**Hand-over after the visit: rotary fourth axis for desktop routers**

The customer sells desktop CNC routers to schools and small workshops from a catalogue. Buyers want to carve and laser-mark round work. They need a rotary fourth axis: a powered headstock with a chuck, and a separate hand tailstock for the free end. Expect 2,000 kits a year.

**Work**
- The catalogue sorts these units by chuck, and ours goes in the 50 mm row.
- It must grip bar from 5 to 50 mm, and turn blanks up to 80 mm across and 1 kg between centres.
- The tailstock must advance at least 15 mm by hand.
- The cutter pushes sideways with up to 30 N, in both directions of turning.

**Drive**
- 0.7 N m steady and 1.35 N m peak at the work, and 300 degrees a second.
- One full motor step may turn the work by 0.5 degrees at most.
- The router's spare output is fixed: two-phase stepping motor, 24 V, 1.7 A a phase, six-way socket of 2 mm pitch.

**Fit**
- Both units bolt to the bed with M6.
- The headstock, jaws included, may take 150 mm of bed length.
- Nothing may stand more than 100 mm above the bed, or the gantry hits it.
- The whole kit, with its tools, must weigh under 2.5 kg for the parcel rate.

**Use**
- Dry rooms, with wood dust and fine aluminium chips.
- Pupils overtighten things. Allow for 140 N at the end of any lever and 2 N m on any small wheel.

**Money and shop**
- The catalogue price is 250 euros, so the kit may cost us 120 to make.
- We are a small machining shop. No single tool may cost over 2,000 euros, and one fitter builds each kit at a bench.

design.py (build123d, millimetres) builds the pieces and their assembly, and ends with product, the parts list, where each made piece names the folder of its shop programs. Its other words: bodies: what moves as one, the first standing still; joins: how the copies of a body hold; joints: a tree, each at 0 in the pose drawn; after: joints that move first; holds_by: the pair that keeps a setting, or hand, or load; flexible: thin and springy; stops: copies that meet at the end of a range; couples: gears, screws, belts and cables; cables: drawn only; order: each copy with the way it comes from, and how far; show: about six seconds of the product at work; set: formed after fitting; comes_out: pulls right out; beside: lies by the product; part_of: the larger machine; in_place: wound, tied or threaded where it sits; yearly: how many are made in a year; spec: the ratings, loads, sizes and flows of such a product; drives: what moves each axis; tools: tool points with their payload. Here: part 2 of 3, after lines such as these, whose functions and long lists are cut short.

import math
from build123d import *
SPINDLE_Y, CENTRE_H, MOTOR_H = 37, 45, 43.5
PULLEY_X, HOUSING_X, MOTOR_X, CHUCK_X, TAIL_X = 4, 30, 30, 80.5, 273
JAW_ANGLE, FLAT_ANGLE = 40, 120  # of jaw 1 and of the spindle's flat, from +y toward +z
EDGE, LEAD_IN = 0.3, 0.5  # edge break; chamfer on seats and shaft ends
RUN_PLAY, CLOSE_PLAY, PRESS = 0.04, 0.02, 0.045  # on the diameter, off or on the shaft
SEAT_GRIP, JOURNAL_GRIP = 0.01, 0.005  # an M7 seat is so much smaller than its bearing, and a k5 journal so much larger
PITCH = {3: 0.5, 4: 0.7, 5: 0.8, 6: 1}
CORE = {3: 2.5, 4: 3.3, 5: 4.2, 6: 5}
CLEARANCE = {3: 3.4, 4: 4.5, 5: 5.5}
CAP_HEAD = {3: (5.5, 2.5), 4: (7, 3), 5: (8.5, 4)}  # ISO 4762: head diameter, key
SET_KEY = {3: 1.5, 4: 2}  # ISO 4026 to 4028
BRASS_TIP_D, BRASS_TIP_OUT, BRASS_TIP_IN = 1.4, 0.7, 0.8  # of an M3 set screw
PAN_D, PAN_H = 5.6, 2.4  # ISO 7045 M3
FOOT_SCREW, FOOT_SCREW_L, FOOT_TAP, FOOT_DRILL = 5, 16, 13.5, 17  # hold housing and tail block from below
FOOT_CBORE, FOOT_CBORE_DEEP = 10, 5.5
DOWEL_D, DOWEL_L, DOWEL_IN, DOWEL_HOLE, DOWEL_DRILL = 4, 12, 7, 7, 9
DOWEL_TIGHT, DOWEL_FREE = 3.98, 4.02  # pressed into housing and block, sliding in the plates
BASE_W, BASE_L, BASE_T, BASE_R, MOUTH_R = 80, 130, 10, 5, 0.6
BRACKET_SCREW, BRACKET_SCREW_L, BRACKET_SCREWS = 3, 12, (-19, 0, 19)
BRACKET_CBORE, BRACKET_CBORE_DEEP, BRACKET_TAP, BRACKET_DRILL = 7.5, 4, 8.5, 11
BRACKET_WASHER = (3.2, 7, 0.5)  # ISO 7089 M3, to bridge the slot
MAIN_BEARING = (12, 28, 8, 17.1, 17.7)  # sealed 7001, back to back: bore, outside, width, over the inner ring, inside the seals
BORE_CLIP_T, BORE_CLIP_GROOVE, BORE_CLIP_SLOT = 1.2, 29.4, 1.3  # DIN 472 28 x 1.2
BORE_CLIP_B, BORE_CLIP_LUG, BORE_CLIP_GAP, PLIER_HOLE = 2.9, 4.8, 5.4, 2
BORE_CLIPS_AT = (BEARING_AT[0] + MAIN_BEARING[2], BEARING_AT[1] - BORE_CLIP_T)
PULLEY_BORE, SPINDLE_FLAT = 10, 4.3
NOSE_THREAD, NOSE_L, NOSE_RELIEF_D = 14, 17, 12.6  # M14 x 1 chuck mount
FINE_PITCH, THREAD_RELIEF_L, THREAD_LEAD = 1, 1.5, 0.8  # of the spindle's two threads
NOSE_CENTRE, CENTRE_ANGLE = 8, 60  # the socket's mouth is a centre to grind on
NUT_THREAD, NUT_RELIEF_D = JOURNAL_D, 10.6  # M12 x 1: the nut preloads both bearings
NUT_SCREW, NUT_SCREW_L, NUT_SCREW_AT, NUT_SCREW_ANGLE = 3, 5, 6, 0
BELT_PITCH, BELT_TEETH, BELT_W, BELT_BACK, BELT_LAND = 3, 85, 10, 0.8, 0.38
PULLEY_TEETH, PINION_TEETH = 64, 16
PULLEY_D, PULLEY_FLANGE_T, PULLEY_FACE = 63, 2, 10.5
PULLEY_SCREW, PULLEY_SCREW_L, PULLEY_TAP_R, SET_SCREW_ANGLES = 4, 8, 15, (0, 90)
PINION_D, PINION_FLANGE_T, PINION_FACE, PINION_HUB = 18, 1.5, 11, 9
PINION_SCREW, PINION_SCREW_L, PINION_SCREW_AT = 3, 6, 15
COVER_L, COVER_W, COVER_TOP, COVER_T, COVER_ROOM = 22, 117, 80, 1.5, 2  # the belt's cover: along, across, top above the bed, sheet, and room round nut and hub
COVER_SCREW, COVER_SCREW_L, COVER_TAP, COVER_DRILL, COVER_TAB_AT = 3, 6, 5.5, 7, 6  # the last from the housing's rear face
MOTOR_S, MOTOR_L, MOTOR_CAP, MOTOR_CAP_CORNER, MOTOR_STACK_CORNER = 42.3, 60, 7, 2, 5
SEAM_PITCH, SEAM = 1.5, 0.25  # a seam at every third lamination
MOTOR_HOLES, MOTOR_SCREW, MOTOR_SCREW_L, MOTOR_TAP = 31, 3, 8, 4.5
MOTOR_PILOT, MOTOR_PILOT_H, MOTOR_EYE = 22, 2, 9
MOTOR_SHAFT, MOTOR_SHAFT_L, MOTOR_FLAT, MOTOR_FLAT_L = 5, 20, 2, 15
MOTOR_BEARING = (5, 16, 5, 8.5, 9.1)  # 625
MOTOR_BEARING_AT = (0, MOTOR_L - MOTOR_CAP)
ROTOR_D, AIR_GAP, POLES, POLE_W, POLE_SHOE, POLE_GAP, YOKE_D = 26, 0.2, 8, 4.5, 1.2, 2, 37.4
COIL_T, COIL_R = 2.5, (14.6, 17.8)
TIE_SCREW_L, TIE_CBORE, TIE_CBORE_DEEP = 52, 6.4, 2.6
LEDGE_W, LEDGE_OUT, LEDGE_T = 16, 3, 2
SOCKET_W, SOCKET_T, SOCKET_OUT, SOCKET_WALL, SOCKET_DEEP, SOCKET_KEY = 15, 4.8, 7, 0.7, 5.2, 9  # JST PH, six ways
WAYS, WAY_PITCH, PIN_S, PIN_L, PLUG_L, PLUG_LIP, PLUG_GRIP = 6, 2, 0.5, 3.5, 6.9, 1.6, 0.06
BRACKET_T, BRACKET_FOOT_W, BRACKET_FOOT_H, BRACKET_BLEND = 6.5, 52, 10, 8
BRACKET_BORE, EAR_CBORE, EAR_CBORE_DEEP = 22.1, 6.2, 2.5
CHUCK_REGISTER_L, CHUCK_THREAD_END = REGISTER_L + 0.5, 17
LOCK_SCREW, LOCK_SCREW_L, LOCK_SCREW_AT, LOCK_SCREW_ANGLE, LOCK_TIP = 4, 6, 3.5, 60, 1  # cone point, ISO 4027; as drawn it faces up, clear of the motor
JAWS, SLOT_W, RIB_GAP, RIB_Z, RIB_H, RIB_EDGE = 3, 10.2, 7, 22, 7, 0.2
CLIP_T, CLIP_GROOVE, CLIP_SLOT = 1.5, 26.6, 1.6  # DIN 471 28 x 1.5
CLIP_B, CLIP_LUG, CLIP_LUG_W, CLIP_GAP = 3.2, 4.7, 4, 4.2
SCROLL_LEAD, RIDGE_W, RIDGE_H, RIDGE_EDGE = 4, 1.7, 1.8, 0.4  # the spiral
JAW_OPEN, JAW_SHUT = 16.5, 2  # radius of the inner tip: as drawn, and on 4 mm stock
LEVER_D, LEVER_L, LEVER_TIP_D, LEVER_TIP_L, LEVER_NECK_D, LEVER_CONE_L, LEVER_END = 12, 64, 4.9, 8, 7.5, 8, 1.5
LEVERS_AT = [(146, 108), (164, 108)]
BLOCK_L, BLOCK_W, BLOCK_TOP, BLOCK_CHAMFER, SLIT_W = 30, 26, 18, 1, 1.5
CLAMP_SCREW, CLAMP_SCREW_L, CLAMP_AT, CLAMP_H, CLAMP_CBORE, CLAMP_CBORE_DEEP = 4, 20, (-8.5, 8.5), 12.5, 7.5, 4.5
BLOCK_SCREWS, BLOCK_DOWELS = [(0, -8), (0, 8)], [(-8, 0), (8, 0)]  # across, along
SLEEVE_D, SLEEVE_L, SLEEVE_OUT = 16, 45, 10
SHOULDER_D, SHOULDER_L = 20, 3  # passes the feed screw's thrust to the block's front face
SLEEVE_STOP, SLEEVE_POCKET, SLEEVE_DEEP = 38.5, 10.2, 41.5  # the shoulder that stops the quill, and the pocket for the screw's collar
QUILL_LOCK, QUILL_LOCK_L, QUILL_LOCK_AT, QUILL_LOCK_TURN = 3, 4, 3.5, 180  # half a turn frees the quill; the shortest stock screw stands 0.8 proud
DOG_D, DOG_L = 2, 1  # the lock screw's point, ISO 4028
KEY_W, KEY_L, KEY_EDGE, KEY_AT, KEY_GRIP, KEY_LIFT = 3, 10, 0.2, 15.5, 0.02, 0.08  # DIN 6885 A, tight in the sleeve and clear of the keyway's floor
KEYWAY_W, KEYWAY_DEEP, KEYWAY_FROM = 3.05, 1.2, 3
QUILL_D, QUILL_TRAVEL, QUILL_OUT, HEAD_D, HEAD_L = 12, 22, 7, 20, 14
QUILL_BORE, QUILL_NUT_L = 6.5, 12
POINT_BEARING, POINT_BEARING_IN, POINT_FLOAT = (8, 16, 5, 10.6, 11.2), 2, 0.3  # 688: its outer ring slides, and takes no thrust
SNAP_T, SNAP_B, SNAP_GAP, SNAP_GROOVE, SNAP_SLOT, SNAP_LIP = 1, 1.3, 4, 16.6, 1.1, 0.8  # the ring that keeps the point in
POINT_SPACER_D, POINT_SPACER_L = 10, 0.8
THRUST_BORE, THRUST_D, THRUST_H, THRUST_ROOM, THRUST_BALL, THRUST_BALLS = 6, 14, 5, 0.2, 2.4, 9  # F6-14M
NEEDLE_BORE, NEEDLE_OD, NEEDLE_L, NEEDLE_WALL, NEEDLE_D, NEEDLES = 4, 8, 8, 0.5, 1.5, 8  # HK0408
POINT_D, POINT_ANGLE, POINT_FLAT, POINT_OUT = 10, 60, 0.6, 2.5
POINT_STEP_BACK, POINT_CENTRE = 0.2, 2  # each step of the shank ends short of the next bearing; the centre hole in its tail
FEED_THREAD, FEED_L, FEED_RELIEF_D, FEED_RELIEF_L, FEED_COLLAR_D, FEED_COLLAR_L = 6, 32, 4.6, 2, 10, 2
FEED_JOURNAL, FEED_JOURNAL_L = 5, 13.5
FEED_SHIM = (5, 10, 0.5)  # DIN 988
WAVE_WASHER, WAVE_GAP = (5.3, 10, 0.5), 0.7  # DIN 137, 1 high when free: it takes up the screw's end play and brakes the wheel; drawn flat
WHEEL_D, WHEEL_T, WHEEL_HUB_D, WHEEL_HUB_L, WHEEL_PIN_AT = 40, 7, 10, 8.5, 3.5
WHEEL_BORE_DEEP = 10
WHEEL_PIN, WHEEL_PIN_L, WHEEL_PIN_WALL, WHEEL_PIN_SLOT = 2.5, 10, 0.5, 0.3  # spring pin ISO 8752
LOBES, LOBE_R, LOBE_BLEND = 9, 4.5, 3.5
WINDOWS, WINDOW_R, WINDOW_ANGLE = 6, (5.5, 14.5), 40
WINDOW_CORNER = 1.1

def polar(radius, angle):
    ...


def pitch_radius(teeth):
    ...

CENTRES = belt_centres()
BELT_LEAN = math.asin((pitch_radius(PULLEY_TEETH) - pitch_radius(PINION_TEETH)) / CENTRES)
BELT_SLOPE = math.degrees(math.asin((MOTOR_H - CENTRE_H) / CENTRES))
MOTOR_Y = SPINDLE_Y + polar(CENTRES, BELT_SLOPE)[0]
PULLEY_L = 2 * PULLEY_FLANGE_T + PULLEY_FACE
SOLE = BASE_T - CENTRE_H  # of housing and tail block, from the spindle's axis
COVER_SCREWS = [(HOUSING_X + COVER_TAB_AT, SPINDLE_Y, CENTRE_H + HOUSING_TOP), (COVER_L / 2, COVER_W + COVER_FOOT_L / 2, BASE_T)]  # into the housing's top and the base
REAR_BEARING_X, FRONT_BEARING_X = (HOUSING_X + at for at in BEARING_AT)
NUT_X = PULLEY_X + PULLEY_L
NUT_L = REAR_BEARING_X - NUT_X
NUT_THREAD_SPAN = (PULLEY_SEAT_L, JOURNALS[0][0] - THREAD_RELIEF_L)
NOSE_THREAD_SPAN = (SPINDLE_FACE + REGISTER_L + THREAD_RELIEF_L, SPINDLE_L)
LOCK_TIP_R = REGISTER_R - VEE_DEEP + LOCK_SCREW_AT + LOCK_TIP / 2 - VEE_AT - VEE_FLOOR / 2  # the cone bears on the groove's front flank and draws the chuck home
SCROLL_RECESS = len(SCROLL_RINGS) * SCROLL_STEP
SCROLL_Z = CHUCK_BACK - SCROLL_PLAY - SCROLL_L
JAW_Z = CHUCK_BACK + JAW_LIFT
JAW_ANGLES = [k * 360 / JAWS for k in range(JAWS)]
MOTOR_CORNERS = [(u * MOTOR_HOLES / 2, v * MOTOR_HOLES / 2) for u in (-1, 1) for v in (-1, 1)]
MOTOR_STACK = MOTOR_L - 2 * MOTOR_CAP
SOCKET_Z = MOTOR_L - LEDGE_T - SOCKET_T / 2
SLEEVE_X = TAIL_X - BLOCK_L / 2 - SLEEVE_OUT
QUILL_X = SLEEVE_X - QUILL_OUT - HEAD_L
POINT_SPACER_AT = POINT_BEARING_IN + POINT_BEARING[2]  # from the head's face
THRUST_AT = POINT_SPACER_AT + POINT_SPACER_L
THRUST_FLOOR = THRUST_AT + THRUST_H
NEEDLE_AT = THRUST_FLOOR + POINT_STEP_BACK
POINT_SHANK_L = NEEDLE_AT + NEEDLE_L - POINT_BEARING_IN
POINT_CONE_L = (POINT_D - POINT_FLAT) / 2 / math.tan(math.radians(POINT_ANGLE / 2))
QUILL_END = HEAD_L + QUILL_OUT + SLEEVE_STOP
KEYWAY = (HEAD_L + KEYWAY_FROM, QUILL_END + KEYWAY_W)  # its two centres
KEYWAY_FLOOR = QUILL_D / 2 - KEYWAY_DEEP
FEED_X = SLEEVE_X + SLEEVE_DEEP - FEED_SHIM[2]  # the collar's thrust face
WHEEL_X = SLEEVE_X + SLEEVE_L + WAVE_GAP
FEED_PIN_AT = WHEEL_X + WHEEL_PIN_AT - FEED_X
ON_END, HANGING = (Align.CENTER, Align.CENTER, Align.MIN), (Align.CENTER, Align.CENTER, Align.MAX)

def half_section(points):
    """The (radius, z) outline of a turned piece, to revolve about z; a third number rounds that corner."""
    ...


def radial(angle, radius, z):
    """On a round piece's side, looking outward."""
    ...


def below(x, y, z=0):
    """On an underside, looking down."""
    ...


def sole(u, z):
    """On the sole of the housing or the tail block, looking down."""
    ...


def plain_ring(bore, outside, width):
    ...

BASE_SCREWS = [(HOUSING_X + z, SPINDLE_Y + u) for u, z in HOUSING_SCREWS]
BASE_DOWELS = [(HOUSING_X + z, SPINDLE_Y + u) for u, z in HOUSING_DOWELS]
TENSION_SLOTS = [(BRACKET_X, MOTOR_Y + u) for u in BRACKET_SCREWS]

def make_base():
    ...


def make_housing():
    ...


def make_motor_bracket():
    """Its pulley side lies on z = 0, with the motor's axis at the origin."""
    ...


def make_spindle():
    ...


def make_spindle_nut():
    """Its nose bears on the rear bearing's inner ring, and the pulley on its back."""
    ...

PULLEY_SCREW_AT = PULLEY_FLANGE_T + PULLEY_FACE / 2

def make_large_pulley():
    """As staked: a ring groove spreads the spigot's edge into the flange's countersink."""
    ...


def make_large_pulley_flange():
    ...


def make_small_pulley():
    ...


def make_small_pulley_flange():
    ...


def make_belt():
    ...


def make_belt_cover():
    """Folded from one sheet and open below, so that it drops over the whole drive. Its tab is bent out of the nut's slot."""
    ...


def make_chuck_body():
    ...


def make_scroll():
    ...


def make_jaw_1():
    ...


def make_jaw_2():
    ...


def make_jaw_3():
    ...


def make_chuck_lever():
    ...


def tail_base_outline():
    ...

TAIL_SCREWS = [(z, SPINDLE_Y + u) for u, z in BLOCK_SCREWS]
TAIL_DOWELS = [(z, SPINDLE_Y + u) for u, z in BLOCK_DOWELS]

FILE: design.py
def make_tail_base():
    with BuildPart() as base:
        extrude(tail_base_outline(), amount=BASE_T)
        chamfer(base.edges().filter_by(Plane.XY), EDGE)
        with Locations(*[below(*at) for at in TAIL_SCREWS]):
            CounterBoreHole(CLEARANCE[FOOT_SCREW] / 2, FOOT_CBORE / 2, FOOT_CBORE_DEEP)
        with Locations(*TAIL_DOWELS):
            Hole(DOWEL_FREE / 2)
    return base.part


def make_tail_block():
    """The sleeve's bore runs along z, and y points up."""
    with BuildPart() as block:
        with Locations((0, SOLE, 0)):
            Box(BLOCK_W, BLOCK_TOP - SOLE, BLOCK_L, align=(Align.CENTER, Align.MIN, Align.CENTER))
        chamfer(block.edges().filter_by(Axis.X) + block.edges().filter_by(Axis.Z).group_by(Axis.Y)[-1], BLOCK_CHAMFER)
        with Locations(below(0, 0, -BLOCK_L / 2)):  # the chamfer clears the root of the sleeve's shoulder
            CounterSinkHole(SLEEVE_D / 2, SLEEVE_D / 2 + LEAD_IN, counter_sink_angle=90)
        Box(SLIT_W, 2 * BLOCK_TOP, 2 * BLOCK_L, align=(Align.CENTER, Align.MIN, Align.CENTER), mode=Mode.SUBTRACT)
        with Locations(*[Location((-BLOCK_W / 2, CLAMP_H, z), (0, -90, 0)) for z in CLAMP_AT]):
            CounterBoreHole(CLEARANCE[CLAMP_SCREW] / 2, CLAMP_CBORE / 2, CLAMP_CBORE_DEEP, BLOCK_W / 2)
            Hole(CLAMP_SCREW / 2)
        with Locations(*[sole(*at) for at in BLOCK_SCREWS]):
            CounterBoreHole(CORE[FOOT_SCREW] / 2, FOOT_SCREW / 2, FOOT_TAP, FOOT_DRILL)
        with Locations(*[sole(*at) for at in BLOCK_DOWELS]):
            CounterBoreHole(DOWEL_D / 2 - 0.1, DOWEL_TIGHT / 2, DOWEL_HOLE, DOWEL_DRILL)
    return block.part


SLEEVE_R = (SLEEVE_D - CLOSE_PLAY) / 2
SLEEVE_PROFILE = [(SLEEVE_R - LEAD_IN, 0), (SLEEVE_R, LEAD_IN), (SLEEVE_R, SLEEVE_OUT - SHOULDER_L), (SHOULDER_D / 2, SLEEVE_OUT - SHOULDER_L), (SHOULDER_D / 2, SLEEVE_OUT),
                  (SLEEVE_R, SLEEVE_OUT), (SLEEVE_R, SLEEVE_L - LEAD_IN), (SLEEVE_R - LEAD_IN, SLEEVE_L)]
SLEEVE_BORE_PROFILE = [(QUILL_D / 2 + EDGE, 0), (QUILL_D / 2, EDGE), (QUILL_D / 2, SLEEVE_STOP), (SLEEVE_POCKET / 2, SLEEVE_STOP), (SLEEVE_POCKET / 2, SLEEVE_DEEP),
                       (FEED_JOURNAL / 2, SLEEVE_DEEP), (FEED_JOURNAL / 2, SLEEVE_L)]


def make_sleeve():
    with BuildPart() as sleeve:
        revolve(half_section(SLEEVE_PROFILE + SLEEVE_BORE_PROFILE[::-1]), Axis.Z)
        with Locations(radial(0, SLEEVE_R, QUILL_LOCK_AT)):
            Hole(QUILL_LOCK / 2, SLEEVE_R / 2)
        with BuildSketch(radial(0, 0, KEY_AT)):  # the key's slot, which the block covers
            SlotOverall(KEY_L, KEY_W - KEY_GRIP)
        extrude(amount=SLEEVE_R, mode=Mode.SUBTRACT)
    return sleeve.part


def quill_profile(stock=0):
    """From the head's face to the rear end; stock is what grinding takes off the shank."""
    head, shank = HEAD_D / 2, (QUILL_D - RUN_PLAY) / 2 + stock  # it still slides when the block's clamp has closed the sleeve's bore
    return [(head - LEAD_IN, 0), (head, LEAD_IN), (head, HEAD_L - LEAD_IN), (head - LEAD_IN, HEAD_L), (shank, HEAD_L), (shank, QUILL_END - EDGE), (shank - EDGE, QUILL_END)]


POINT_SEAT_R, THRUST_SEAT_R, NEEDLE_SEAT_R = POINT_BEARING[1] / 2, THRUST_D / 2 + THRUST_ROOM, (NEEDLE_OD - SEAT_GRIP) / 2
QUILL_SEAT_PROFILE = [(POINT_SEAT_R + EDGE, 0), (POINT_SEAT_R, EDGE), (POINT_SEAT_R, POINT_SPACER_AT + POINT_FLOAT), (THRUST_SEAT_R, POINT_SPACER_AT + POINT_FLOAT),
                      (THRUST_SEAT_R, THRUST_FLOOR), (NEEDLE_SEAT_R + EDGE, THRUST_FLOOR), (NEEDLE_SEAT_R, THRUST_FLOOR + EDGE), (NEEDLE_SEAT_R, NEEDLE_AT + NEEDLE_L),
                      (QUILL_BORE / 2, NEEDLE_AT + NEEDLE_L)]


def make_quill():
    bore = [(QUILL_BORE / 2, QUILL_END - QUILL_NUT_L), (FEED_THREAD / 2, QUILL_END - QUILL_NUT_L), (FEED_THREAD / 2, QUILL_END)]
    with BuildPart() as quill:
        revolve(half_section(quill_profile() + (QUILL_SEAT_PROFILE + bore)[::-1]), Axis.Z)
        with Locations((0, 0, SNAP_LIP)):
            Cylinder(SNAP_GROOVE / 2, SNAP_SLOT, align=ON_END, mode=Mode.SUBTRACT)
        with BuildSketch(radial(0, KEYWAY_FLOOR, sum(KEYWAY) / 2)):  # the keyway runs out at the rear, so that the quill winds off its screw
            SlotCenterToCenter(KEYWAY[1] - KEYWAY[0], KEYWAY_W)
        extrude(amount=KEYWAY_DEEP, mode=Mode.SUBTRACT)
    return quill.part


def point_profile(stock=0):
    """From the tip to the tail, with the shoulder on z = 0: journals for the ball, thrust and needle bearings. Stock is what grinding takes off."""
    collar, end = -POINT_BEARING_IN - POINT_OUT, POINT_SHANK_L
    front, middle, rear = (d / 2 + stock for d in (POINT_BEARING[0] + JOURNAL_GRIP, THRUST_BORE - JOURNAL_GRIP, NEEDLE_BORE - JOURNAL_GRIP))
    first, second = (at - POINT_BEARING_IN - POINT_STEP_BACK for at in (POINT_SPACER_AT, THRUST_FLOOR))
    return [(POINT_FLAT / 2 + stock, collar - POINT_CONE_L), (POINT_D / 2 + stock, collar), (POINT_D / 2 + stock, stock), (front, stock),
            (front, first - EDGE), (front - EDGE, first), (middle, first), (middle, second - EDGE), (middle - EDGE, second), (rear, second), (rear, end - EDGE), (rear - EDGE, end)]


def make_point():
    with BuildPart() as point:
        centre = POINT_CENTRE / 2 / math.tan(math.radians(CENTRE_ANGLE / 2))
        revolve(half_section([(0, point_profile()[0][1]), *point_profile(), (POINT_CENTRE / 2, POINT_SHANK_L), (0, POINT_SHANK_L - centre)]), Axis.Z)
    return point.part


POINT_SPACER_BORE = THRUST_BORE + 0.1


def make_bearing_spacer():
    """It passes the point's thrust from the ball bearing's inner ring to the thrust bearing."""
    with BuildPart() as spacer:
        with BuildSketch():
            Circle(POINT_SPACER_D / 2)
            Circle(POINT_SPACER_BORE / 2, mode=Mode.SUBTRACT)
        extrude(amount=POINT_SPACER_L)
    return spacer.part


FEED_R, FEED_TIP = (FEED_JOURNAL - RUN_PLAY) / 2, -FEED_COLLAR_L - FEED_L
FEED_PROFILE = [(FEED_THREAD / 2 - 0.8, FEED_TIP), (FEED_THREAD / 2, FEED_TIP + 0.8), (FEED_THREAD / 2, -FEED_COLLAR_L - FEED_RELIEF_L), (FEED_RELIEF_D / 2, -FEED_COLLAR_L - FEED_RELIEF_L),
                (FEED_RELIEF_D / 2, -FEED_COLLAR_L), (FEED_COLLAR_D / 2, -FEED_COLLAR_L), (FEED_COLLAR_D / 2, 0), (FEED_R, 0), (FEED_R, FEED_JOURNAL_L - EDGE), (FEED_R - EDGE, FEED_JOURNAL_L)]


def make_feed_screw():
    """The collar's thrust face lies on z = 0."""
    with BuildPart() as screw:
        revolve(half_section([(0, FEED_TIP), *FEED_PROFILE, (0, FEED_JOURNAL_L)]), Axis.Z)
        with Locations(radial(0, FEED_R, FEED_PIN_AT)):
            Hole(WHEEL_PIN / 2)
    return screw.part


def lobed_outline():
    ring, half = WHEEL_D / 2 - LOBE_R, 180 / LOBES
    along, across = polar(ring, half)
    valley = along + math.sqrt((LOBE_R + LOBE_BLEND) ** 2 - across**2)  # to the middle of a blend
    meet = Vector(ring, 0) + (Vector(polar(valley, half)) - Vector(ring, 0)) * LOBE_R / (LOBE_R + LOBE_BLEND)
    spread = math.degrees(math.atan2(meet.Y, meet.X))
    with BuildSketch() as outline:
        with BuildLine():
            for angle in range(0, 360, 360 // LOBES):
                ThreePointArc(polar(meet.length, angle - spread), polar(WHEEL_D / 2, angle), polar(meet.length, angle + spread))
                ThreePointArc(polar(meet.length, angle + spread), polar(valley - LOBE_BLEND, angle + half), polar(meet.length, angle + 2 * half - spread))
        make_face()
    return outline.sketch


def window_outline():
    with BuildSketch() as window:
        with Locations(Rot(0, 0, 180)):
            Circle(WINDOW_R[1])
            Circle(WINDOW_R[0], mode=Mode.SUBTRACT)
        Polygon((0, 0), polar(WHEEL_D, -WINDOW_ANGLE / 2), polar(WHEEL_D, WINDOW_ANGLE / 2), align=None, mode=Mode.INTERSECT)
        fillet(window.vertices(), WINDOW_CORNER)
    return window.sketch


WHEEL_L = WHEEL_HUB_L + WHEEL_T


def make_handwheel():
    windows = window_outline()
    with BuildPart() as wheel:
        Cylinder(WHEEL_HUB_D / 2, WHEEL_HUB_L, align=ON_END)
        with BuildSketch(Plane.XY.offset(WHEEL_HUB_L)):
            add(lobed_outline())
            with PolarLocations(0, WINDOWS):
                add(windows, mode=Mode.SUBTRACT)
        extrude(amount=WHEEL_T)
        with Locations(below(0, 0)):
            CounterSinkHole(FEED_JOURNAL / 2, FEED_JOURNAL / 2 + EDGE, WHEEL_BORE_DEEP, 90)
        with Locations(radial(0, WHEEL_HUB_D / 2, WHEEL_PIN_AT)):
            Hole(WHEEL_PIN / 2)
    return wheel.part


# ---------------------------------------------------------------- bought: the motor, with its flange on z = 0 and its shaft toward -z
def motor_square(corner):
    with BuildSketch() as square:
        Rectangle(MOTOR_S, MOTOR_S)
        chamfer(square.vertices(), corner)
        with Locations(*MOTOR_CORNERS):
            Circle(MOTOR_SCREW / 2, mode=Mode.SUBTRACT)
    return square.sketch


def make_motor_front_cap():
    with BuildPart() as cap:
        extrude(motor_square(MOTOR_CAP_CORNER), amount=MOTOR_CAP)
        Cylinder(MOTOR_PILOT / 2, MOTOR_PILOT_H, align=HANGING)
        with Locations((0, 0, MOTOR_CAP)):
            CounterBoreHole(MOTOR_EYE / 2, MOTOR_BEARING[1] / 2, MOTOR_CAP - MOTOR_BEARING_AT[0])
        with BuildSketch(Plane.XY.offset(MOTOR_CAP)):  # room for the coils' ends
            Circle(YOKE_D / 2)
            Circle(ROTOR_D / 2, mode=Mode.SUBTRACT)
        extrude(amount=-COIL_T - 0.5, mode=Mode.SUBTRACT)
    return cap.part


def make_motor_stator():
    with BuildSketch() as slots:
        Circle(YOKE_D / 2)
        Circle(ROTOR_D / 2 + AIR_GAP + POLE_SHOE, mode=Mode.SUBTRACT)
        with PolarLocations(YOKE_D / 2, POLES):
            Rectangle(YOKE_D / 2, POLE_W, mode=Mode.SUBTRACT)
        with PolarLocations(ROTOR_D / 2, POLES, 180 / POLES):
            Rectangle(4 * POLE_SHOE, POLE_GAP)
        Circle(ROTOR_D / 2 + AIR_GAP)
    with BuildSketch() as inside_seam:
        Rectangle(MOTOR_S - 2 * SEAM, MOTOR_S - 2 * SEAM)
        chamfer(inside_seam.vertices(), MOTOR_STACK_CORNER)
    with BuildPart() as stator:
        with BuildSketch(Plane.XY.offset(MOTOR_CAP)):
            add(motor_square(MOTOR_STACK_CORNER))
            add(slots.sketch, mode=Mode.SUBTRACT)
        extrude(amount=MOTOR_STACK)
        with BuildSketch(*[Plane.XY.offset(MOTOR_CAP + k * SEAM_PITCH) for k in range(1, round(MOTOR_STACK / SEAM_PITCH))]):
            Circle(MOTOR_S)
            add(inside_seam.sketch, mode=Mode.SUBTRACT)
        extrude(amount=SEAM, mode=Mode.SUBTRACT)
    return stator.part


def make_motor_coil():
    with BuildPart() as coil:
        with BuildSketch(radial(0, COIL_R[0], MOTOR_L / 2)):
            RectangleRounded(MOTOR_STACK + 2 * COIL_T, POLE_W + 2 * COIL_T, COIL_T)
            Rectangle(MOTOR_STACK, POLE_W, mode=Mode.SUBTRACT)
        extrude(amount=COIL_R[1] - COIL_R[0])
    return coil.part


def make_motor_rear_cap():
    inside = MOTOR_L - MOTOR_CAP
    with BuildPart() as cap:
        extrude(Pos(0, 0, inside) * motor_square(MOTOR_CAP_CORNER), amount=MOTOR_CAP)
        with Locations((MOTOR_S / 2, 0, MOTOR_L)):  # the ledge that backs the socket
            Box(2 * LEDGE_OUT, LEDGE_W, LEDGE_T, align=HANGING)
        chamfer(cap.faces().sort_by(Axis.Z)[-1].outer_wire().edges(), LEAD_IN)
        with Locations(below(0, 0, inside)):
            CounterBoreHole(MOTOR_EYE / 2, MOTOR_BEARING[1] / 2, MOTOR_BEARING[2])
        with Locations(*[(*at, MOTOR_L) for at in MOTOR_CORNERS]):
            Hole(TIE_CBORE / 2, TIE_CBORE_DEEP)
        with BuildSketch(Plane.XY.offset(inside)):  # room for the coils' ends
            Circle(YOKE_D / 2)
            Circle(ROTOR_D / 2, mode=Mode.SUBTRACT)
        extrude(amount=COIL_T + 0.5, mode=Mode.SUBTRACT)
    return cap.part


def make_motor_rotor():
    """Shaft and magnet rotor, with the inner rings of its two bearings."""
    with BuildPart() as rotor:
        with Locations((0, 0, -MOTOR_SHAFT_L)):
            Cylinder(MOTOR_SHAFT / 2, MOTOR_SHAFT_L + MOTOR_L - MOTOR_CAP, align=ON_END)
        chamfer(rotor.edges().group_by(Axis.Z)[0], EDGE)
        with Locations((0, 0, MOTOR_L / 2)):
            Cylinder(ROTOR_D / 2, MOTOR_STACK - 2)
        with Locations(*[(0, 0, z + MOTOR_BEARING[2] / 2) for z in MOTOR_BEARING_AT]):
            Cylinder(MOTOR_BEARING[3] / 2, MOTOR_BEARING[2])
        with Locations((MOTOR_FLAT, 0, -MOTOR_SHAFT_L)):
            Box(MOTOR_SHAFT, MOTOR_SHAFT, MOTOR_FLAT_L, align=(Align.MIN, Align.CENTER, Align.MIN), mode=Mode.SUBTRACT)
    return rotor.part


WAY_PLACES = [(k - (WAYS - 1) / 2) * WAY_PITCH for k in range(WAYS)]


def make_motor_socket():
    """Its floor lies on z = 0 and it opens toward +z; the keyway is on -x."""
    with BuildPart() as socket:
        with Locations((0, 0, SOCKET_DEEP)):
            Box(SOCKET_T, SOCKET_W, SOCKET_OUT, align=HANGING)
        Box(SOCKET_T - 2 * SOCKET_WALL, SOCKET_W - 2 * SOCKET_WALL, SOCKET_OUT, align=ON_END, mode=Mode.SUBTRACT)
        Box(SOCKET_T, SOCKET_KEY, SOCKET_OUT, align=(Align.MAX, Align.CENTER, Align.MIN), mode=Mode.SUBTRACT)
    return socket.part


def make_socket_pin():
    with BuildPart() as pin:
        Box(PIN_S, PIN_S, PIN_L, align=ON_END)
    return pin.part


def make_plug():
    with BuildPart() as plug:
        Box(SOCKET_T - 2 * SOCKET_WALL, SOCKET_W - 2 * SOCKET_WALL + PLUG_GRIP, PLUG_L, align=ON_END)  # held by friction
        Box(SOCKET_T / 2, SOCKET_KEY, PLUG_L, align=(Align.MAX, Align.CENTER, Align.MIN))
        with Locations((0, 0, PLUG_L)):
            Box(SOCKET_T, SOCKET_W, PLUG_LIP, align=HANGING)
        with Locations(*[(0, v, 0) for v in WAY_PLACES]):
            Box(PIN_S, PIN_S, 2 * PIN_L + 1, mode=Mode.SUBTRACT)
    return plug.part


# ---------------------------------------------------------------- bought: standard parts
def make_inner_ring(bearing):
    return plain_ring(bearing[0], bearing[3], bearing[2])


def make_outer_ring(bearing):
    """With the balls and seals."""
    _, outside, width, _, inside = bearing
    with BuildPart() as ring:
        Cylinder(outside / 2, width, align=ON_END)
        chamfer(ring.edges().filter_by(GeomType.CIRCLE), EDGE)
        Hole(inside / 2)
    return ring.part


def make_cap_screw(d, length):
    head, key = CAP_HEAD[d]
    with BuildPart() as screw:
        Cylinder(head / 2, d, align=ON_END)
        Cylinder(d / 2, length, align=HANGING)
        chamfer(screw.edges().group_by(Axis.Z)[0] + screw.edges().group_by(Axis.Z)[-1], d / 10)
        with BuildSketch(Plane.XY.offset(d)):
            RegularPolygon(key / 2, 6, major_radius=False)
        extrude(amount=-0.55 * d, mode=Mode.SUBTRACT)
    return screw.part


def make_pan_screw(length):
    with BuildPart() as screw:
        Cylinder(PAN_D / 2, PAN_H, align=ON_END)
        fillet(screw.edges().group_by(Axis.Z)[-1], PAN_H / 2)
        Cylinder(MOTOR_SCREW / 2, length, align=HANGING)
        for plane in (Plane.XZ, Plane.YZ):  # the cross recess
            with BuildSketch(plane):
                Polygon((-0.5, 0.8), (0.5, 0.8), (1.6, PAN_H), (-1.6, PAN_H), align=None)
            extrude(amount=0.4, both=True, mode=Mode.SUBTRACT)
    return screw.part


def make_set_screw(d, length):
    with BuildPart() as screw:
        Cylinder(d / 2, length, align=HANGING)
        chamfer(screw.edges().group_by(Axis.Z)[0], 0.12 * d)
        with BuildSketch():
            RegularPolygon(SET_KEY[d] / 2, 6, major_radius=False)
        extrude(amount=-0.4 * length, mode=Mode.SUBTRACT)
    return screw.part


def make_pointed_screw(d, length, point):
    """A set screw that stands on its point, whose outline is given from z = 0 up to the thread."""
    edge = 0.6 * PITCH[d]
    with BuildPart() as screw:
        revolve(half_section([*point, (d / 2, length - edge), (d / 2 - edge, length), (0, length)]), Axis.Z)
        with BuildSketch(Plane.XY.offset(length)):
            RegularPolygon(SET_KEY[d] / 2, 6, major_radius=False)
        extrude(amount=-0.35 * length, mode=Mode.SUBTRACT)
    return screw.part


CONE_POINT = [(0, 0), (LOCK_TIP / 2, 0), (LOCK_SCREW / 2, (LOCK_SCREW - LOCK_TIP) / 2)]
DOG_POINT = [(0, 0), (DOG_D / 2, 0), (DOG_D / 2, DOG_L), (QUILL_LOCK / 2 - EDGE, DOG_L), (QUILL_LOCK / 2, DOG_L + EDGE)]
BRASS_SOCKET = [(0, BRASS_TIP_OUT + BRASS_TIP_IN), (BRASS_TIP_D / 2, BRASS_TIP_OUT + BRASS_TIP_IN), (BRASS_TIP_D / 2, BRASS_TIP_OUT), (NUT_SCREW / 2 - EDGE, BRASS_TIP_OUT),
                (NUT_SCREW / 2, BRASS_TIP_OUT + EDGE)]


def make_brass_tip():
    with BuildPart() as tip:
        Cylinder(BRASS_TIP_D / 2, BRASS_TIP_OUT + BRASS_TIP_IN, align=ON_END)
        chamfer(tip.edges().sort_by(Axis.Z)[0], 0.08 * BRASS_TIP_D)
    return tip.part


def make_key():
    with BuildPart() as key:
        with BuildSketch():
            SlotOverall(KEY_L, KEY_W)
        extrude(amount=KEY_W)
        chamfer(key.edges().filter_by(Plane.XY), KEY_EDGE)
    return key.part


THRUST_PITCH_R, THRUST_WASHER_T = (THRUST_BORE + THRUST_D) / 4, (THRUST_H - 0.8 * THRUST_BALL) / 2


def make_thrust_race(bore, outside):
    """One of the thrust bearing's two washers, with its groove up."""
    with BuildPart() as washer:
        add(plain_ring(bore, outside, THRUST_WASHER_T))
        chamfer(washer.edges().filter_by(GeomType.CIRCLE).group_by(Axis.Z)[0], 0.2)
        with Locations((0, 0, THRUST_H / 2 + 0.02 * THRUST_BALL - 0.02)):
            Torus(THRUST_PITCH_R, 0.52 * THRUST_BALL, mode=Mode.SUBTRACT)
    return washer.part


def make_thrust_balls():
    """With their cage, about z = 0."""
    with BuildPart() as balls:
        Cylinder(THRUST_PITCH_R + 0.7 * THRUST_BALL, 0.35 * THRUST_BALL)
        Hole(THRUST_PITCH_R - 0.7 * THRUST_BALL)
        with PolarLocations(THRUST_PITCH_R, THRUST_BALLS):
            Sphere(THRUST_BALL / 2)
    return balls.part


def make_needle_cup():
    with BuildPart() as cup:
        Cylinder(NEEDLE_OD / 2, NEEDLE_L)
        fillet(cup.edges().filter_by(GeomType.CIRCLE), 0.8 * NEEDLE_WALL)
        Cylinder(NEEDLE_OD / 2 - NEEDLE_WALL, NEEDLE_L - 2 * NEEDLE_WALL, mode=Mode.SUBTRACT)
        Hole(NEEDLE_BORE / 2 + 0.2 * NEEDLE_D)  # the lips keep the cage in
    return cup.part


def make_needles():
    """With their cage."""
    middle, room = (NEEDLE_BORE + NEEDLE_D) / 2, NEEDLE_L - 2 * NEEDLE_WALL
    with BuildPart() as needles:
        Cylinder(middle + 0.25 * NEEDLE_D, room - 0.2)
        Hole(middle - 0.2 * NEEDLE_D)
        with PolarLocations(middle, NEEDLES):
            Cylinder(NEEDLE_D / 2 - 0.01, room - 0.8 * NEEDLE_D)
    return needles.part


def make_snap_ring():
    with BuildPart() as ring:
        add(plain_ring(SNAP_GROOVE - 2 * SNAP_B, SNAP_GROOVE, SNAP_T))
        Box(SNAP_GAP, SNAP_GROOVE, SNAP_T, align=(Align.CENTER, Align.MAX, Align.MIN), mode=Mode.SUBTRACT)
    return ring.part


def make_dowel():
    with BuildPart() as dowel:
        Cylinder(DOWEL_D / 2, DOWEL_L, align=ON_END)
        chamfer(dowel.edges().filter_by(GeomType.CIRCLE), DOWEL_D / 10)
    return dowel.part


def make_spring_pin():
    with BuildPart() as pin:
        Cylinder(WHEEL_PIN / 2, WHEEL_PIN_L, align=HANGING)
        chamfer(pin.edges().filter_by(GeomType.CIRCLE), WHEEL_PIN_WALL, WHEEL_PIN_WALL / 2)
        Hole(WHEEL_PIN / 2 - WHEEL_PIN_WALL)
        Box(WHEEL_PIN, WHEEL_PIN_SLOT, WHEEL_PIN_L, align=(Align.MIN, Align.CENTER, Align.MAX), mode=Mode.SUBTRACT)
    return pin.part


def make_scroll_circlip():
    inner, across = CLIP_GROOVE / 2, (CLIP_GAP + CLIP_LUG_W) / 2
    down = math.sqrt((inner + CLIP_LUG - PLIER_HOLE) ** 2 - across**2)
    with BuildPart() as ring:
        with BuildSketch() as flat:
            with Locations((0, 0.2 * CLIP_B)):
                Circle(inner + 0.8 * CLIP_B)  # off centre: the ring thins toward its lugs
            with Locations((-across, -0.6 * inner), (across, -0.6 * inner)):
                Rectangle(CLIP_LUG_W, inner + CLIP_LUG, align=(Align.CENTER, Align.MAX))
            Circle(inner + CLIP_LUG, mode=Mode.INTERSECT)
            Circle(inner, mode=Mode.SUBTRACT)
            Rectangle(CLIP_GAP, inner + 2 * CLIP_LUG, align=(Align.CENTER, Align.MAX), mode=Mode.SUBTRACT)
            fillet(flat.vertices(), 0.15 * CLIP_B)
            with Locations((-across, -down), (across, -down)):
                Circle(PLIER_HOLE / 2, mode=Mode.SUBTRACT)
        extrude(amount=CLIP_T)
    return ring.part

def make_bore_circlip():
    outer = BORE_CLIP_GROOVE / 2
    reach, across = outer - BORE_CLIP_LUG + PLIER_HOLE, BORE_CLIP_GAP / 2 + PLIER_HOLE
    turn = math.asin(across / reach)
    with BuildPart() as ring:
        with BuildSketch() as flat:
            Circle(outer + BORE_CLIP_B)
            with Locations((0, -0.2 * BORE_CLIP_B)):
                Circle(outer - 0.8 * BORE_CLIP_B, mode=Mode.SUBTRACT)  # off centre: the ring thins toward its lugs
            with Locations(Rot(0, 0, math.degrees(turn)) * Pos(-BORE_CLIP_GAP / 4, -outer)):
                Rectangle(2 * PLIER_HOLE + BORE_CLIP_GAP / 2, 2 * BORE_CLIP_LUG)
            mirror(about=Plane.YZ)
            Circle(outer, mode=Mode.INTERSECT)
            Rectangle(BORE_CLIP_GAP, 2 * outer, align=(Align.CENTER, Align.MAX), mode=Mode.SUBTRACT)
            fillet(flat.vertices(), 0.2 * BORE_CLIP_B)
            with Locations(*[(side * across, -reach * math.cos(turn)) for side in (-1, 1)]):
                Circle(PLIER_HOLE / 2, mode=Mode.SUBTRACT)
        extrude(amount=BORE_CLIP_T)
    return ring.part


# ---------------------------------------------------------------- places
def on_spindle(x, turn=0):
    """On the spindle's line: a piece's z lies along it, and its x points to +y until it is turned."""
    return Plane((x, SPINDLE_Y, CENTRE_H), x_dir=(0, 1, 0), z_dir=(1, 0, 0)).location * Rot(0, 0, turn)


def on_motor(x, turn=0):
    return Pos(0, MOTOR_Y - SPINDLE_Y, MOTOR_H - CENTRE_H) * on_spindle(x, turn)


def in_mesh(teeth, s, near):
    """The turn of a pulley, near the one given, that sets a groove under the belt's tooth s past the tangent point."""
    turn, step = BELT_SLOPE + 90 - math.degrees(BELT_LEAN + s / pitch_radius(teeth)), 360 / teeth
    return turn + step * round((near - turn) / step)


PULLEY_TURN = in_mesh(PULLEY_TEETH, BELT_PITCH / 2, FLAT_ANGLE)
PINION_TURN = in_mesh(PINION_TEETH, BELT_PITCH / 2 - CENTRES * math.cos(BELT_LEAN), -30)
PINION_X = PULLEY_X + PINION_FLANGE_T
SOCKET_AT = on_motor(MOTOR_X) * radial(0, MOTOR_S / 2 + SOCKET_OUT - SOCKET_DEEP, SOCKET_Z)
HOST_PLUG_AT = (119, 215, SOCKET_T / 2)

if __name__ == "__main__":
    chuck, motor, block = on_spindle(CHUCK_X, JAW_ANGLE), on_motor(MOTOR_X), on_spindle(TAIL_X)
    pulley, pinion, handwheel = on_spindle(PULLEY_X, PULLEY_TURN), on_motor(PINION_X, PINION_TURN), on_spindle(WHEEL_X, 90)
    jaws = [chuck * Rot(0, 0, angle) * Pos(JAW_OPEN, 0, JAW_Z) for angle in JAW_ANGLES]
    foot_screw, dowel = make_cap_screw(FOOT_SCREW, FOOT_SCREW_L), make_dowel()
    bracket_screw, bracket_washer = make_cap_screw(BRACKET_SCREW, BRACKET_SCREW_L), plain_ring(*BRACKET_WASHER)
    cover_screw = make_cap_screw(COVER_SCREW, COVER_SCREW_L)
    main_inner, main_outer, bore_circlip = make_inner_ring(MAIN_BEARING), make_outer_ring(MAIN_BEARING), make_bore_circlip()
    sleeve, nut = on_spindle(SLEEVE_X, 90), on_spindle(NUT_X, NUT_SCREW_ANGLE)
    pulley_screw, pinion_screw = make_set_screw(PULLEY_SCREW, PULLEY_SCREW_L), make_set_screw(PINION_SCREW, PINION_SCREW_L)
    motor_screw, tie_screw, clamp_screw = make_pan_screw(MOTOR_SCREW_L), make_pan_screw(TIE_SCREW_L), make_cap_screw(CLAMP_SCREW, CLAMP_SCREW_L)
    coil, motor_bearing, pin, plug, lever = make_motor_coil(), make_outer_ring(MOTOR_BEARING), make_socket_pin(), make_plug(), make_chuck_lever()
    nut_lock, dowel_z = nut * radial(0, NUT_THREAD / 2, NUT_SCREW_AT), BASE_T + DOWEL_IN - DOWEL_L
    assembly = Compound(children=[
        Location() * make_base(),  # Base-1
        on_spindle(HOUSING_X) * make_housing(),  # Housing-1
        *[below(*at, FOOT_CBORE_DEEP) * foot_screw for at in BASE_SCREWS],  # Housing screw
        *[Pos(*at, dowel_z) * dowel for at in BASE_DOWELS],  # Housing dowel
        *[on_spindle(HOUSING_X + z) * bore_circlip for z in BORE_CLIPS_AT],  # Bore circlip
        *[on_spindle(x) * main_outer for x in (REAR_BEARING_X, FRONT_BEARING_X)],  # Spindle bearing outer ring
        *[on_spindle(x) * main_inner for x in (REAR_BEARING_X, FRONT_BEARING_X)],  # Spindle bearing inner ring
        pulley * make_spindle(),  # Spindle-1
        nut * make_spindle_nut(),  # Spindle nut-1
        nut_lock * make_pointed_screw(NUT_SCREW, NUT_SCREW_L, BRASS_SOCKET),  # Nut lock screw-1
        nut_lock * make_brass_tip(),  # Nut lock screw tip-1
        pulley * make_large_pulley(),  # Large pulley-1
        on_spindle(PULLEY_X + PULLEY_L - PULLEY_FLANGE_T) * make_large_pulley_flange(),  # Large pulley flange-1
        *[pulley * radial(angle, r + PULLEY_SCREW_L, PULLEY_SCREW_AT) * pulley_screw for angle, r in zip(SET_SCREW_ANGLES, (SPINDLE_FLAT, (PULLEY_BORE - CLOSE_PLAY) / 2))],  # Large pulley screw
        on_spindle(PULLEY_X + PULLEY_SCREW_AT, BELT_SLOPE) * make_belt(),  # Belt-1
        pinion * make_small_pulley(),  # Small pulley-1
        on_motor(PULLEY_X) * make_small_pulley_flange(),  # Small pulley flange-1
        *[pinion * radial(angle, r + PINION_SCREW_L, PINION_SCREW_AT) * pinion_screw for angle, r in zip(SET_SCREW_ANGLES, (MOTOR_FLAT, MOTOR_SHAFT / 2))],  # Small pulley screw
        on_motor(MOTOR_X - BRACKET_T) * make_motor_bracket(),  # Motor bracket-1
        *[below(*at, BRACKET_CBORE_DEEP) * bracket_washer for at in TENSION_SLOTS],  # Bracket washer
        *[below(*at, BRACKET_CBORE_DEEP - BRACKET_WASHER[2]) * bracket_screw for at in TENSION_SLOTS],  # Bracket screw
        Location() * make_belt_cover(),  # Belt cover-1
        *[Pos(x, y, z + COVER_T) * cover_screw for x, y, z in COVER_SCREWS],  # Cover screw
        *[motor * below(*at, EAR_CBORE_DEEP - BRACKET_T) * motor_screw for at in MOTOR_CORNERS],  # Motor screw
        motor * make_motor_front_cap(),  # Motor front cap-1
        motor * make_motor_stator(),  # Motor stator-1
        *[motor * Rot(0, 0, k * 360 / POLES) * coil for k in range(POLES)],  # Motor coil
        motor * make_motor_rear_cap(),  # Motor rear cap-1
        *[motor * Pos(0, 0, z) * motor_bearing for z in MOTOR_BEARING_AT],  # Motor bearing
        *[motor * Pos(*at, MOTOR_L - TIE_CBORE_DEEP) * tie_screw for at in MOTOR_CORNERS],  # Motor tie screw
        on_motor(MOTOR_X, PINION_TURN) * make_motor_rotor(),  # Motor rotor-1
        SOCKET_AT * make_motor_socket(),  # Motor socket-1
        *[SOCKET_AT * Pos(0, v) * pin for v in WAY_PLACES],  # Socket pin
        SOCKET_AT * plug,  # Lead plug-1
        Plane(HOST_PLUG_AT, x_dir=(0, 0, -1), z_dir=(0, -1, 0)).location * plug,  # Lead plug-2
        chuck * make_chuck_body(),  # Chuck body-1
        chuck * Pos(0, 0, SCROLL_Z) * make_scroll(),  # Scroll-1
        chuck * Pos(0, 0, SCROLL_Z + SCROLL_RECESS - CLIP_SLOT) * make_scroll_circlip(),  # Scroll circlip-1
        chuck * radial(LOCK_SCREW_ANGLE, LOCK_TIP_R, LOCK_SCREW_AT) * make_pointed_screw(LOCK_SCREW, LOCK_SCREW_L, CONE_POINT),  # Chuck lock screw-1
        jaws[0] * make_jaw_1(),  # Jaw 1-1
        jaws[1] * make_jaw_2(),  # Jaw 2-1
        jaws[2] * make_jaw_3(),  # Jaw 3-1
        Pos(TAIL_X, 0, 0) * make_tail_base(),  # Tail base-1
        block * make_tail_block(),  # Tail block-1
        *[below(TAIL_X + x, y, FOOT_CBORE_DEEP) * foot_screw for x, y in TAIL_SCREWS],  # Block screw
        *[Pos(TAIL_X + x, y, dowel_z) * dowel for x, y in TAIL_DOWELS],  # Block dowel
        *[block * Location((CLAMP_CBORE_DEEP - BLOCK_W / 2, CLAMP_H, z), (0, -90, 0)) * clamp_screw for z in CLAMP_AT],  # Clamp screw
        sleeve * make_sleeve(),  # Sleeve-1
        sleeve * radial(0, KEYWAY_FLOOR + KEY_LIFT, KEY_AT) * make_key(),  # Quill key-1
        sleeve * radial(0, KEYWAY_FLOOR, QUILL_LOCK_AT) * make_pointed_screw(QUILL_LOCK, QUILL_LOCK_L, DOG_POINT),  # Quill lock screw-1
        on_spindle(QUILL_X, 90) * make_quill(),  # Quill-1
        on_spindle(QUILL_X + SNAP_LIP + SNAP_SLOT - SNAP_T, 90) * make_snap_ring(),  # Point snap ring-1
        on_spindle(QUILL_X + POINT_BEARING_IN) * make_outer_ring(POINT_BEARING),  # Point bearing outer ring-1
        on_spindle(QUILL_X + POINT_BEARING_IN) * make_inner_ring(POINT_BEARING),  # Point bearing inner ring-1
        on_spindle(QUILL_X + POINT_SPACER_AT) * make_bearing_spacer(),  # Bearing spacer-1
        on_spindle(QUILL_X + THRUST_AT) * make_thrust_race(THRUST_BORE, THRUST_D - THRUST_ROOM),  # Thrust bearing shaft washer-1
        on_spindle(QUILL_X + THRUST_AT + THRUST_H / 2) * make_thrust_balls(),  # Thrust bearing balls-1
        on_spindle(QUILL_X + THRUST_FLOOR) * below(0, 0) * make_thrust_race(THRUST_BORE + THRUST_ROOM, THRUST_D),  # Thrust bearing housing washer-1
        on_spindle(QUILL_X + NEEDLE_AT + NEEDLE_L / 2) * make_needle_cup(),  # Needle bearing cup-1
        on_spindle(QUILL_X + NEEDLE_AT + NEEDLE_L / 2) * make_needles(),  # Needle bearing needles-1
        on_spindle(QUILL_X + POINT_BEARING_IN) * make_point(),  # Point-1
        on_spindle(FEED_X, 90) * make_feed_screw(),  # Feed screw-1
        on_spindle(FEED_X) * plain_ring(*FEED_SHIM),  # Thrust washer-1
        on_spindle(SLEEVE_X + SLEEVE_L) * plain_ring(*WAVE_WASHER),  # Wave washer-1
        handwheel * make_handwheel(),  # Handwheel-1
        handwheel * radial(0, WHEEL_PIN_L / 2, WHEEL_PIN_AT) * make_spring_pin(),  # Handwheel pin-1
        *[Location((*at, LEVER_D / 2), (-90, 0, 0)) * lever for at in LEVERS_AT],  # Chuck lever
    ])


# ---------------------------------------------------------------- the product
def copies(name, count):
    return [f"{name}-{k + 1}" for k in range(count)]


def thread(male, d, start, end, pitch=None):
    return {"male": male, "d": d, "pitch": pitch or PITCH[d], "from": list(start), "to": list(end)}


def at_spindle(x):
    return [x, SPINDLE_Y, CENTRE_H]


def outward(angle):
    """Away from the spindle's axis."""
    return [0, *polar(1, angle)]


def core(k):
    """One of the lead's four cores, from the motor's plug down to the bed and on to the host's plug."""
    way, lane = WAY_PLACES[(0, 2, 3, 5)[k]], (k - 1.5) * 1.3
    x, y, (host_x, host_y, host_z) = MOTOR_X + SOCKET_Z, MOTOR_Y + MOTOR_S / 2 + SOCKET_OUT - SOCKET_DEEP + PLUG_L, HOST_PLUG_AT
    return {"d": 1.2, "finish": "black plastic", "through": [
        ["frame", [x, y, MOTOR_H + way], [0, 1, 0]], ["frame", [x + 6 + lane, y + 20, MOTOR_H - 16 + lane], [0.3, 0.5, -1]],
        ["frame", [host_x - 12 + lane, y + 48, 1.2], [0.4, 1, 0]], ["frame", [host_x + way, host_y - PLUG_L, host_z], [0, 1, 0]]]}


AXIS, BACK, UP, DOWN = [1, 0, 0], [-1, 0, 0], [0, 0, 1], [0, 0, -1]
ALUMINIUM, FREE_CUTTING, ALLOY_STEEL = "aluminium 6061-T6", "free-cutting steel 11SMnPb30", "alloy steel 42CrMo4"
RED, BLACK = "#b5323a anodised aluminium", "#252527 anodised aluminium"
MOTOR = "NEMA stepper motor 17, 42 x 60, D shaft 5, 0.65 N m, 1.7 A, with JST PH socket"
MOTOR_PARTS = ["Motor front cap-1", "Motor stator-1", "Motor rear cap-1", "Motor rotor-1", "Motor socket-1", *copies("Motor coil", POLES), *copies("Motor bearing", 2),
               *copies("Motor tie screw", 4), *copies("Socket pin", WAYS)]
SPINDLE_BEARING = "angular-contact ball bearing 7001, 15 degrees, 12 x 28 x 8, sealed"
THRUST_BEARING = "thrust ball bearing F6-14M, 6 x 14 x 5, 2.4 kN static"
THRUST_PARTS = [f"Thrust bearing {part}-1" for part in ("shaft washer", "balls", "housing washer")]
NEEDLE_BEARING, NEEDLE_PARTS = "drawn cup needle bearing HK0408, 4 x 8 x 8", ["Needle bearing cup-1", "Needle bearing needles-1"]
BRASS_TIP_SCREW = f"set screw with brass tip M{NUT_SCREW} x {NUT_SCREW_L}, socket 1.5"
UNLOCKED, QUILL_LOCKED = {"quill lock": QUILL_LOCK_TURN}, ["Quill lock screw-1", "Quill-1"]
CLOSING = 360 * (JAW_OPEN - JAW_SHUT) / SCROLL_LEAD  # degrees of the scroll
FEED_TURN = 360 / PITCH[FEED_THREAD]  # degrees of the handwheel a millimetre
JAW_NUMBERS = range(1, JAWS + 1)

product = {
    "name": "CNC rotary fourth axis with tailstock",
    "yearly": 2000,
    "pieces": {
        "Base": {"folder": "base", "material": ALUMINIUM, "finish": "aluminium"},
        "Housing": {"folder": "housing", "material": "aluminium 6063-T6", "finish": BLACK},
        "Motor bracket": {"folder": "motor_bracket", "material": ALUMINIUM, "finish": "aluminium"},
        "Spindle": {"folder": "spindle", "material": "steel C45", "finish": "ground steel",
                    "threads": [thread(True, d, (0, 0, a), (0, 0, b), FINE_PITCH) for d, (a, b) in ((NUT_THREAD, NUT_THREAD_SPAN), (NOSE_THREAD, NOSE_THREAD_SPAN))]},
        "Spindle nut": {"folder": "spindle_nut", "material": FREE_CUTTING, "finish": "nickel", "threads": [thread(False, NUT_THREAD, (0, 0, 0), (0, 0, NUT_L), FINE_PITCH)]},
        "Large pulley": {"folder": "large_pulley", "material": ALUMINIUM, "finish": RED, "set": True},
        "Large pulley flange": {"folder": "large_pulley_flange", "material": ALUMINIUM, "finish": RED},
        "Small pulley": {"folder": "small_pulley", "material": ALUMINIUM, "finish": RED},
        "Small pulley flange": {"folder": "small_pulley_flange", "material": ALUMINIUM, "finish": RED},
        "Belt cover": {"folder": "belt_cover", "material": "aluminium 5754-H22", "finish": BLACK},
        "Chuck body": {"folder": "chuck_body", "material": ALLOY_STEEL, "finish": "nickel",
                       "threads": [thread(False, NOSE_THREAD, (0, 0, CHUCK_REGISTER_L), (0, 0, CHUCK_THREAD_END), FINE_PITCH)]},
        "Scroll": {"folder": "scroll", "material": ALLOY_STEEL, "finish": "blackened steel"},
        **{f"Jaw {n}": {"folder": f"jaw_{n}", "material": ALLOY_STEEL, "finish": "ground steel"} for n in JAW_NUMBERS},
        "Chuck lever": {"folder": "chuck_lever", "material": ALLOY_STEEL, "finish": "blackened steel"},
        "Tail base": {"folder": "tail_base", "material": ALUMINIUM, "finish": "aluminium"},
        "Tail block": {"folder": "tail_block", "material": ALUMINIUM, "finish": BLACK},
        "Sleeve": {"folder": "sleeve", "material": FREE_CUTTING, "finish": "nickel"},
        "Quill": {"folder": "quill", "material": FREE_CUTTING, "finish": "nickel",
                  "threads": [thread(False, FEED_THREAD, (0, 0, QUILL_END - QUILL_NUT_L), (0, 0, QUILL_END))]},
        "Point": {"folder": "point", "material": "bearing steel 100Cr6", "finish": "ground steel"},
        "Bearing spacer": {"folder": "bearing_spacer", "material": FREE_CUTTING, "finish": "steel"},
        "Feed screw": {"folder": "feed_screw", "material": ALLOY_STEEL, "finish": "blackened steel",
                       "threads": [thread(True, FEED_THREAD, (0, 0, FEED_TIP), (0, 0, -FEED_COLLAR_L - FEED_RELIEF_L))]},
        "Handwheel": {"folder": "handwheel", "material": ALUMINIUM, "finish": RED},
        "Motor front cap": {"bought": MOTOR, "material": "die-cast aluminium", "finish": "#303032 paint", "grams": 25,
                            "threads": [thread(False, MOTOR_SCREW, (*at, 0), (*at, MOTOR_TAP)) for at in MOTOR_CORNERS]},
        "Motor stator": {"bought": MOTOR, "material": "laminated steel", "finish": "#38383a paint", "grams": 250},
        "Motor coil": {"bought": MOTOR, "material": "copper", "finish": "copper", "grams": 7},
        "Motor rear cap": {"bought": MOTOR, "material": "die-cast aluminium", "finish": "#303032 paint", "grams": 25},
        "Motor rotor": {"bought": MOTOR, "material": "steel", "finish": "ground steel", "grams": 124},
        "Motor bearing": {"bought": MOTOR, "material": "steel", "finish": "steel", "grams": 4},
        "Motor tie screw": {"bought": MOTOR, "material": "steel", "finish": "nickel", "grams": 2.8},
        "Motor socket": {"bought": MOTOR, "material": "PA6", "finish": "white plastic", "grams": 0.4},
        "Socket pin": {"bought": MOTOR, "material": "brass", "finish": "brass", "grams": 0.01},
        "Lead plug": {"bought": "plug JST PHR-6, 2 A, crimped on the motor lead", "material": "PA6", "finish": "white plastic", "grams": 0.5},
        "Belt": {"bought": "timing belt round-tooth 3 mm, 10 wide, endless, 255 long, 85 teeth", "material": "rubber", "finish": "black rubber", "grams": 5.5, "flexible": True},
        "Spindle bearing outer ring": {"bought": SPINDLE_BEARING, "material": "bearing steel", "finish": "steel", "grams": 15},
        "Spindle bearing inner ring": {"bought": SPINDLE_BEARING, "material": "bearing steel", "finish": "steel", "grams": 5},
        "Point bearing outer ring": {"bought": "BEARING 688"},
        "Point bearing inner ring": {"bought": "BEARING 688"},
        "Thrust bearing shaft washer": {"bought": THRUST_BEARING, "material": "bearing steel", "finish": "ground steel", "grams": 1.4},
        "Thrust bearing balls": {"bought": THRUST_BEARING, "material": "bearing steel", "finish": "steel", "grams": 0.9},
        "Thrust bearing housing washer": {"bought": THRUST_BEARING, "material": "bearing steel", "finish": "ground steel", "grams": 1.4},
        "Needle bearing cup": {"bought": NEEDLE_BEARING, "material": "bearing steel", "finish": "steel", "grams": 0.88},
        "Needle bearing needles": {"bought": NEEDLE_BEARING, "material": "bearing steel", "finish": "steel", "grams": 0.72},
        "Point snap ring": {"bought": "snap ring without lugs for a bore of 16, 1 x 1.3, groove 16.6 x 1.1", "material": "spring steel", "finish": "blackened spring steel", "grams": 0.45,
                            "flexible": True},
        "Bore circlip": {"bought": "bore circlip DIN 472 28 x 1.2, groove 29.4 x 1.3", "material": "spring steel", "finish": "blackened spring steel", "grams": 1.8, "flexible": True},
        "Scroll circlip": {"bought": "shaft circlip DIN 471 28 x 1.5, groove 26.6 x 1.6", "material": "spring steel", "finish": "steel", "grams": 2.7, "flexible": True},
        "Thrust washer": {"bought": "shim ring 5 x 10 x 0.5, steel, DIN 988", "material": "steel strip, cold rolled", "finish": "steel", "grams": 0.2},
        "Wave washer": {"bought": f"DIN137 M{FEED_JOURNAL}"},
        "Quill key": {"bought": "parallel key DIN6885 A 3 x 3 x 10, steel C45", "material": "steel C45", "finish": "steel", "grams": 0.66},
        "Housing screw": {"bought": f"ISO4762 M{FOOT_SCREW}x{FOOT_SCREW_L}"},
        "Block screw": {"bought": f"ISO4762 M{FOOT_SCREW}x{FOOT_SCREW_L}"},
        "Bracket screw": {"bought": f"ISO4762 M{BRACKET_SCREW}x{BRACKET_SCREW_L}"},
        "Cover screw": {"bought": f"ISO4762 M{COVER_SCREW}x{COVER_SCREW_L}"},
        "Bracket washer": {"bought": f"ISO7089 M{BRACKET_SCREW}"},
        "Clamp screw": {"bought": f"ISO4762 M{CLAMP_SCREW}x{CLAMP_SCREW_L}", "finish": "nickel"},
        "Motor screw": {"bought": f"ISO7045 M{MOTOR_SCREW}x{MOTOR_SCREW_L}", "finish": "nickel"},
        "Large pulley screw": {"bought": f"ISO4026 M{PULLEY_SCREW}x{PULLEY_SCREW_L}"},
        "Small pulley screw": {"bought": f"ISO4026 M{PINION_SCREW}x{PINION_SCREW_L}"},
        "Quill lock screw": {"bought": f"set screw with dog point ISO 4028 M{QUILL_LOCK} x {QUILL_LOCK_L}, socket 1.5", "material": "steel, 45H", "finish": "black steel", "grams": 0.15,
                             "threads": [thread(True, QUILL_LOCK, (0, 0, DOG_L), (0, 0, QUILL_LOCK_L))]},
        "Handwheel pin": {"bought": "slotted spring pin ISO 8752 2.5 x 10, heavy duty, 4.38 kN", "material": "spring steel", "finish": "oiled spring steel", "grams": 0.23, "flexible": True},
        "Chuck lock screw": {"bought": f"set screw with cone point ISO 4027 M{LOCK_SCREW} x {LOCK_SCREW_L}, socket 2", "material": "steel, 45H", "finish": "black steel", "grams": 0.4,
                             "threads": [thread(True, LOCK_SCREW, (0, 0, CONE_POINT[-1][1]), (0, 0, LOCK_SCREW_L))]},
        "Nut lock screw": {"bought": BRASS_TIP_SCREW, "material": "steel, 45H", "finish": "black steel", "grams": 0.15,
                           "threads": [thread(True, NUT_SCREW, (0, 0, BRASS_TIP_OUT), (0, 0, NUT_SCREW_L))]},
        "Nut lock screw tip": {"bought": BRASS_TIP_SCREW, "material": "brass", "finish": "brass", "grams": 0.02},
        "Housing dowel": {"bought": f"ISO2338 {DOWEL_D}x{DOWEL_L}"},
        "Block dowel": {"bought": f"ISO2338 {DOWEL_D}x{DOWEL_L}"},
    },
    "bodies": {
        "frame": ["Base-1"],
        "spindle": ["Spindle-1", *copies("Spindle bearing inner ring", 2), "Spindle nut-1", "Nut lock screw-1", "Nut lock screw tip-1", "Large pulley-1", "Large pulley flange-1",
                    *copies("Large pulley screw", 2), "Chuck body-1", "Scroll circlip-1", "Chuck lock screw-1"],
        "rotor": ["Motor rotor-1", "Small pulley-1", "Small pulley flange-1", *copies("Small pulley screw", 2)],
        "scroll": ["Scroll-1"],
        **{f"jaw {n}": [f"Jaw {n}-1"] for n in JAW_NUMBERS},
        "handwheel": ["Feed screw-1", "Handwheel-1", "Handwheel pin-1"],
        "quill lock": ["Quill lock screw-1"],
        "quill": ["Quill-1", "Point snap ring-1", "Point bearing outer ring-1", THRUST_PARTS[2], *NEEDLE_PARTS],
        "point": ["Point-1", "Point bearing inner ring-1", "Bearing spacer-1", *THRUST_PARTS[:2]],
    },
    "joins": [
        *[[ring, "Housing-1", "press"] for ring in copies("Spindle bearing outer ring", 2)],
        ["Spindle bearing inner ring-1", "Spindle-1", "press"],  # an h5 push fit, so that the nut can preload the bearings
        ["Spindle bearing inner ring-2", "Spindle-1", "press"],
        ["Needle bearing cup-1", "Quill-1", "press"],
        ["Point bearing inner ring-1", "Point-1", "press"],
        *[[pin, "Housing-1", "press"] for pin in copies("Housing dowel", 2)],
        *[[pin, "Tail block-1", "press"] for pin in copies("Block dowel", 2)],
        ["Large pulley-1", "Large pulley flange-1", "stake"],
        ["Small pulley flange-1", "Small pulley-1", "press"],
        ["Sleeve-1", "Tail block-1", "clamp"],
        ["Quill key-1", "Sleeve-1", "press"],
        *[["Handwheel pin-1", copy, "press"] for copy in ("Handwheel-1", "Feed screw-1")],  # the pin springs open in its holes
        ["Lead plug-1", "Motor socket-1", "press"],  # the plug's friction lock, which a hand pulls off
    ],
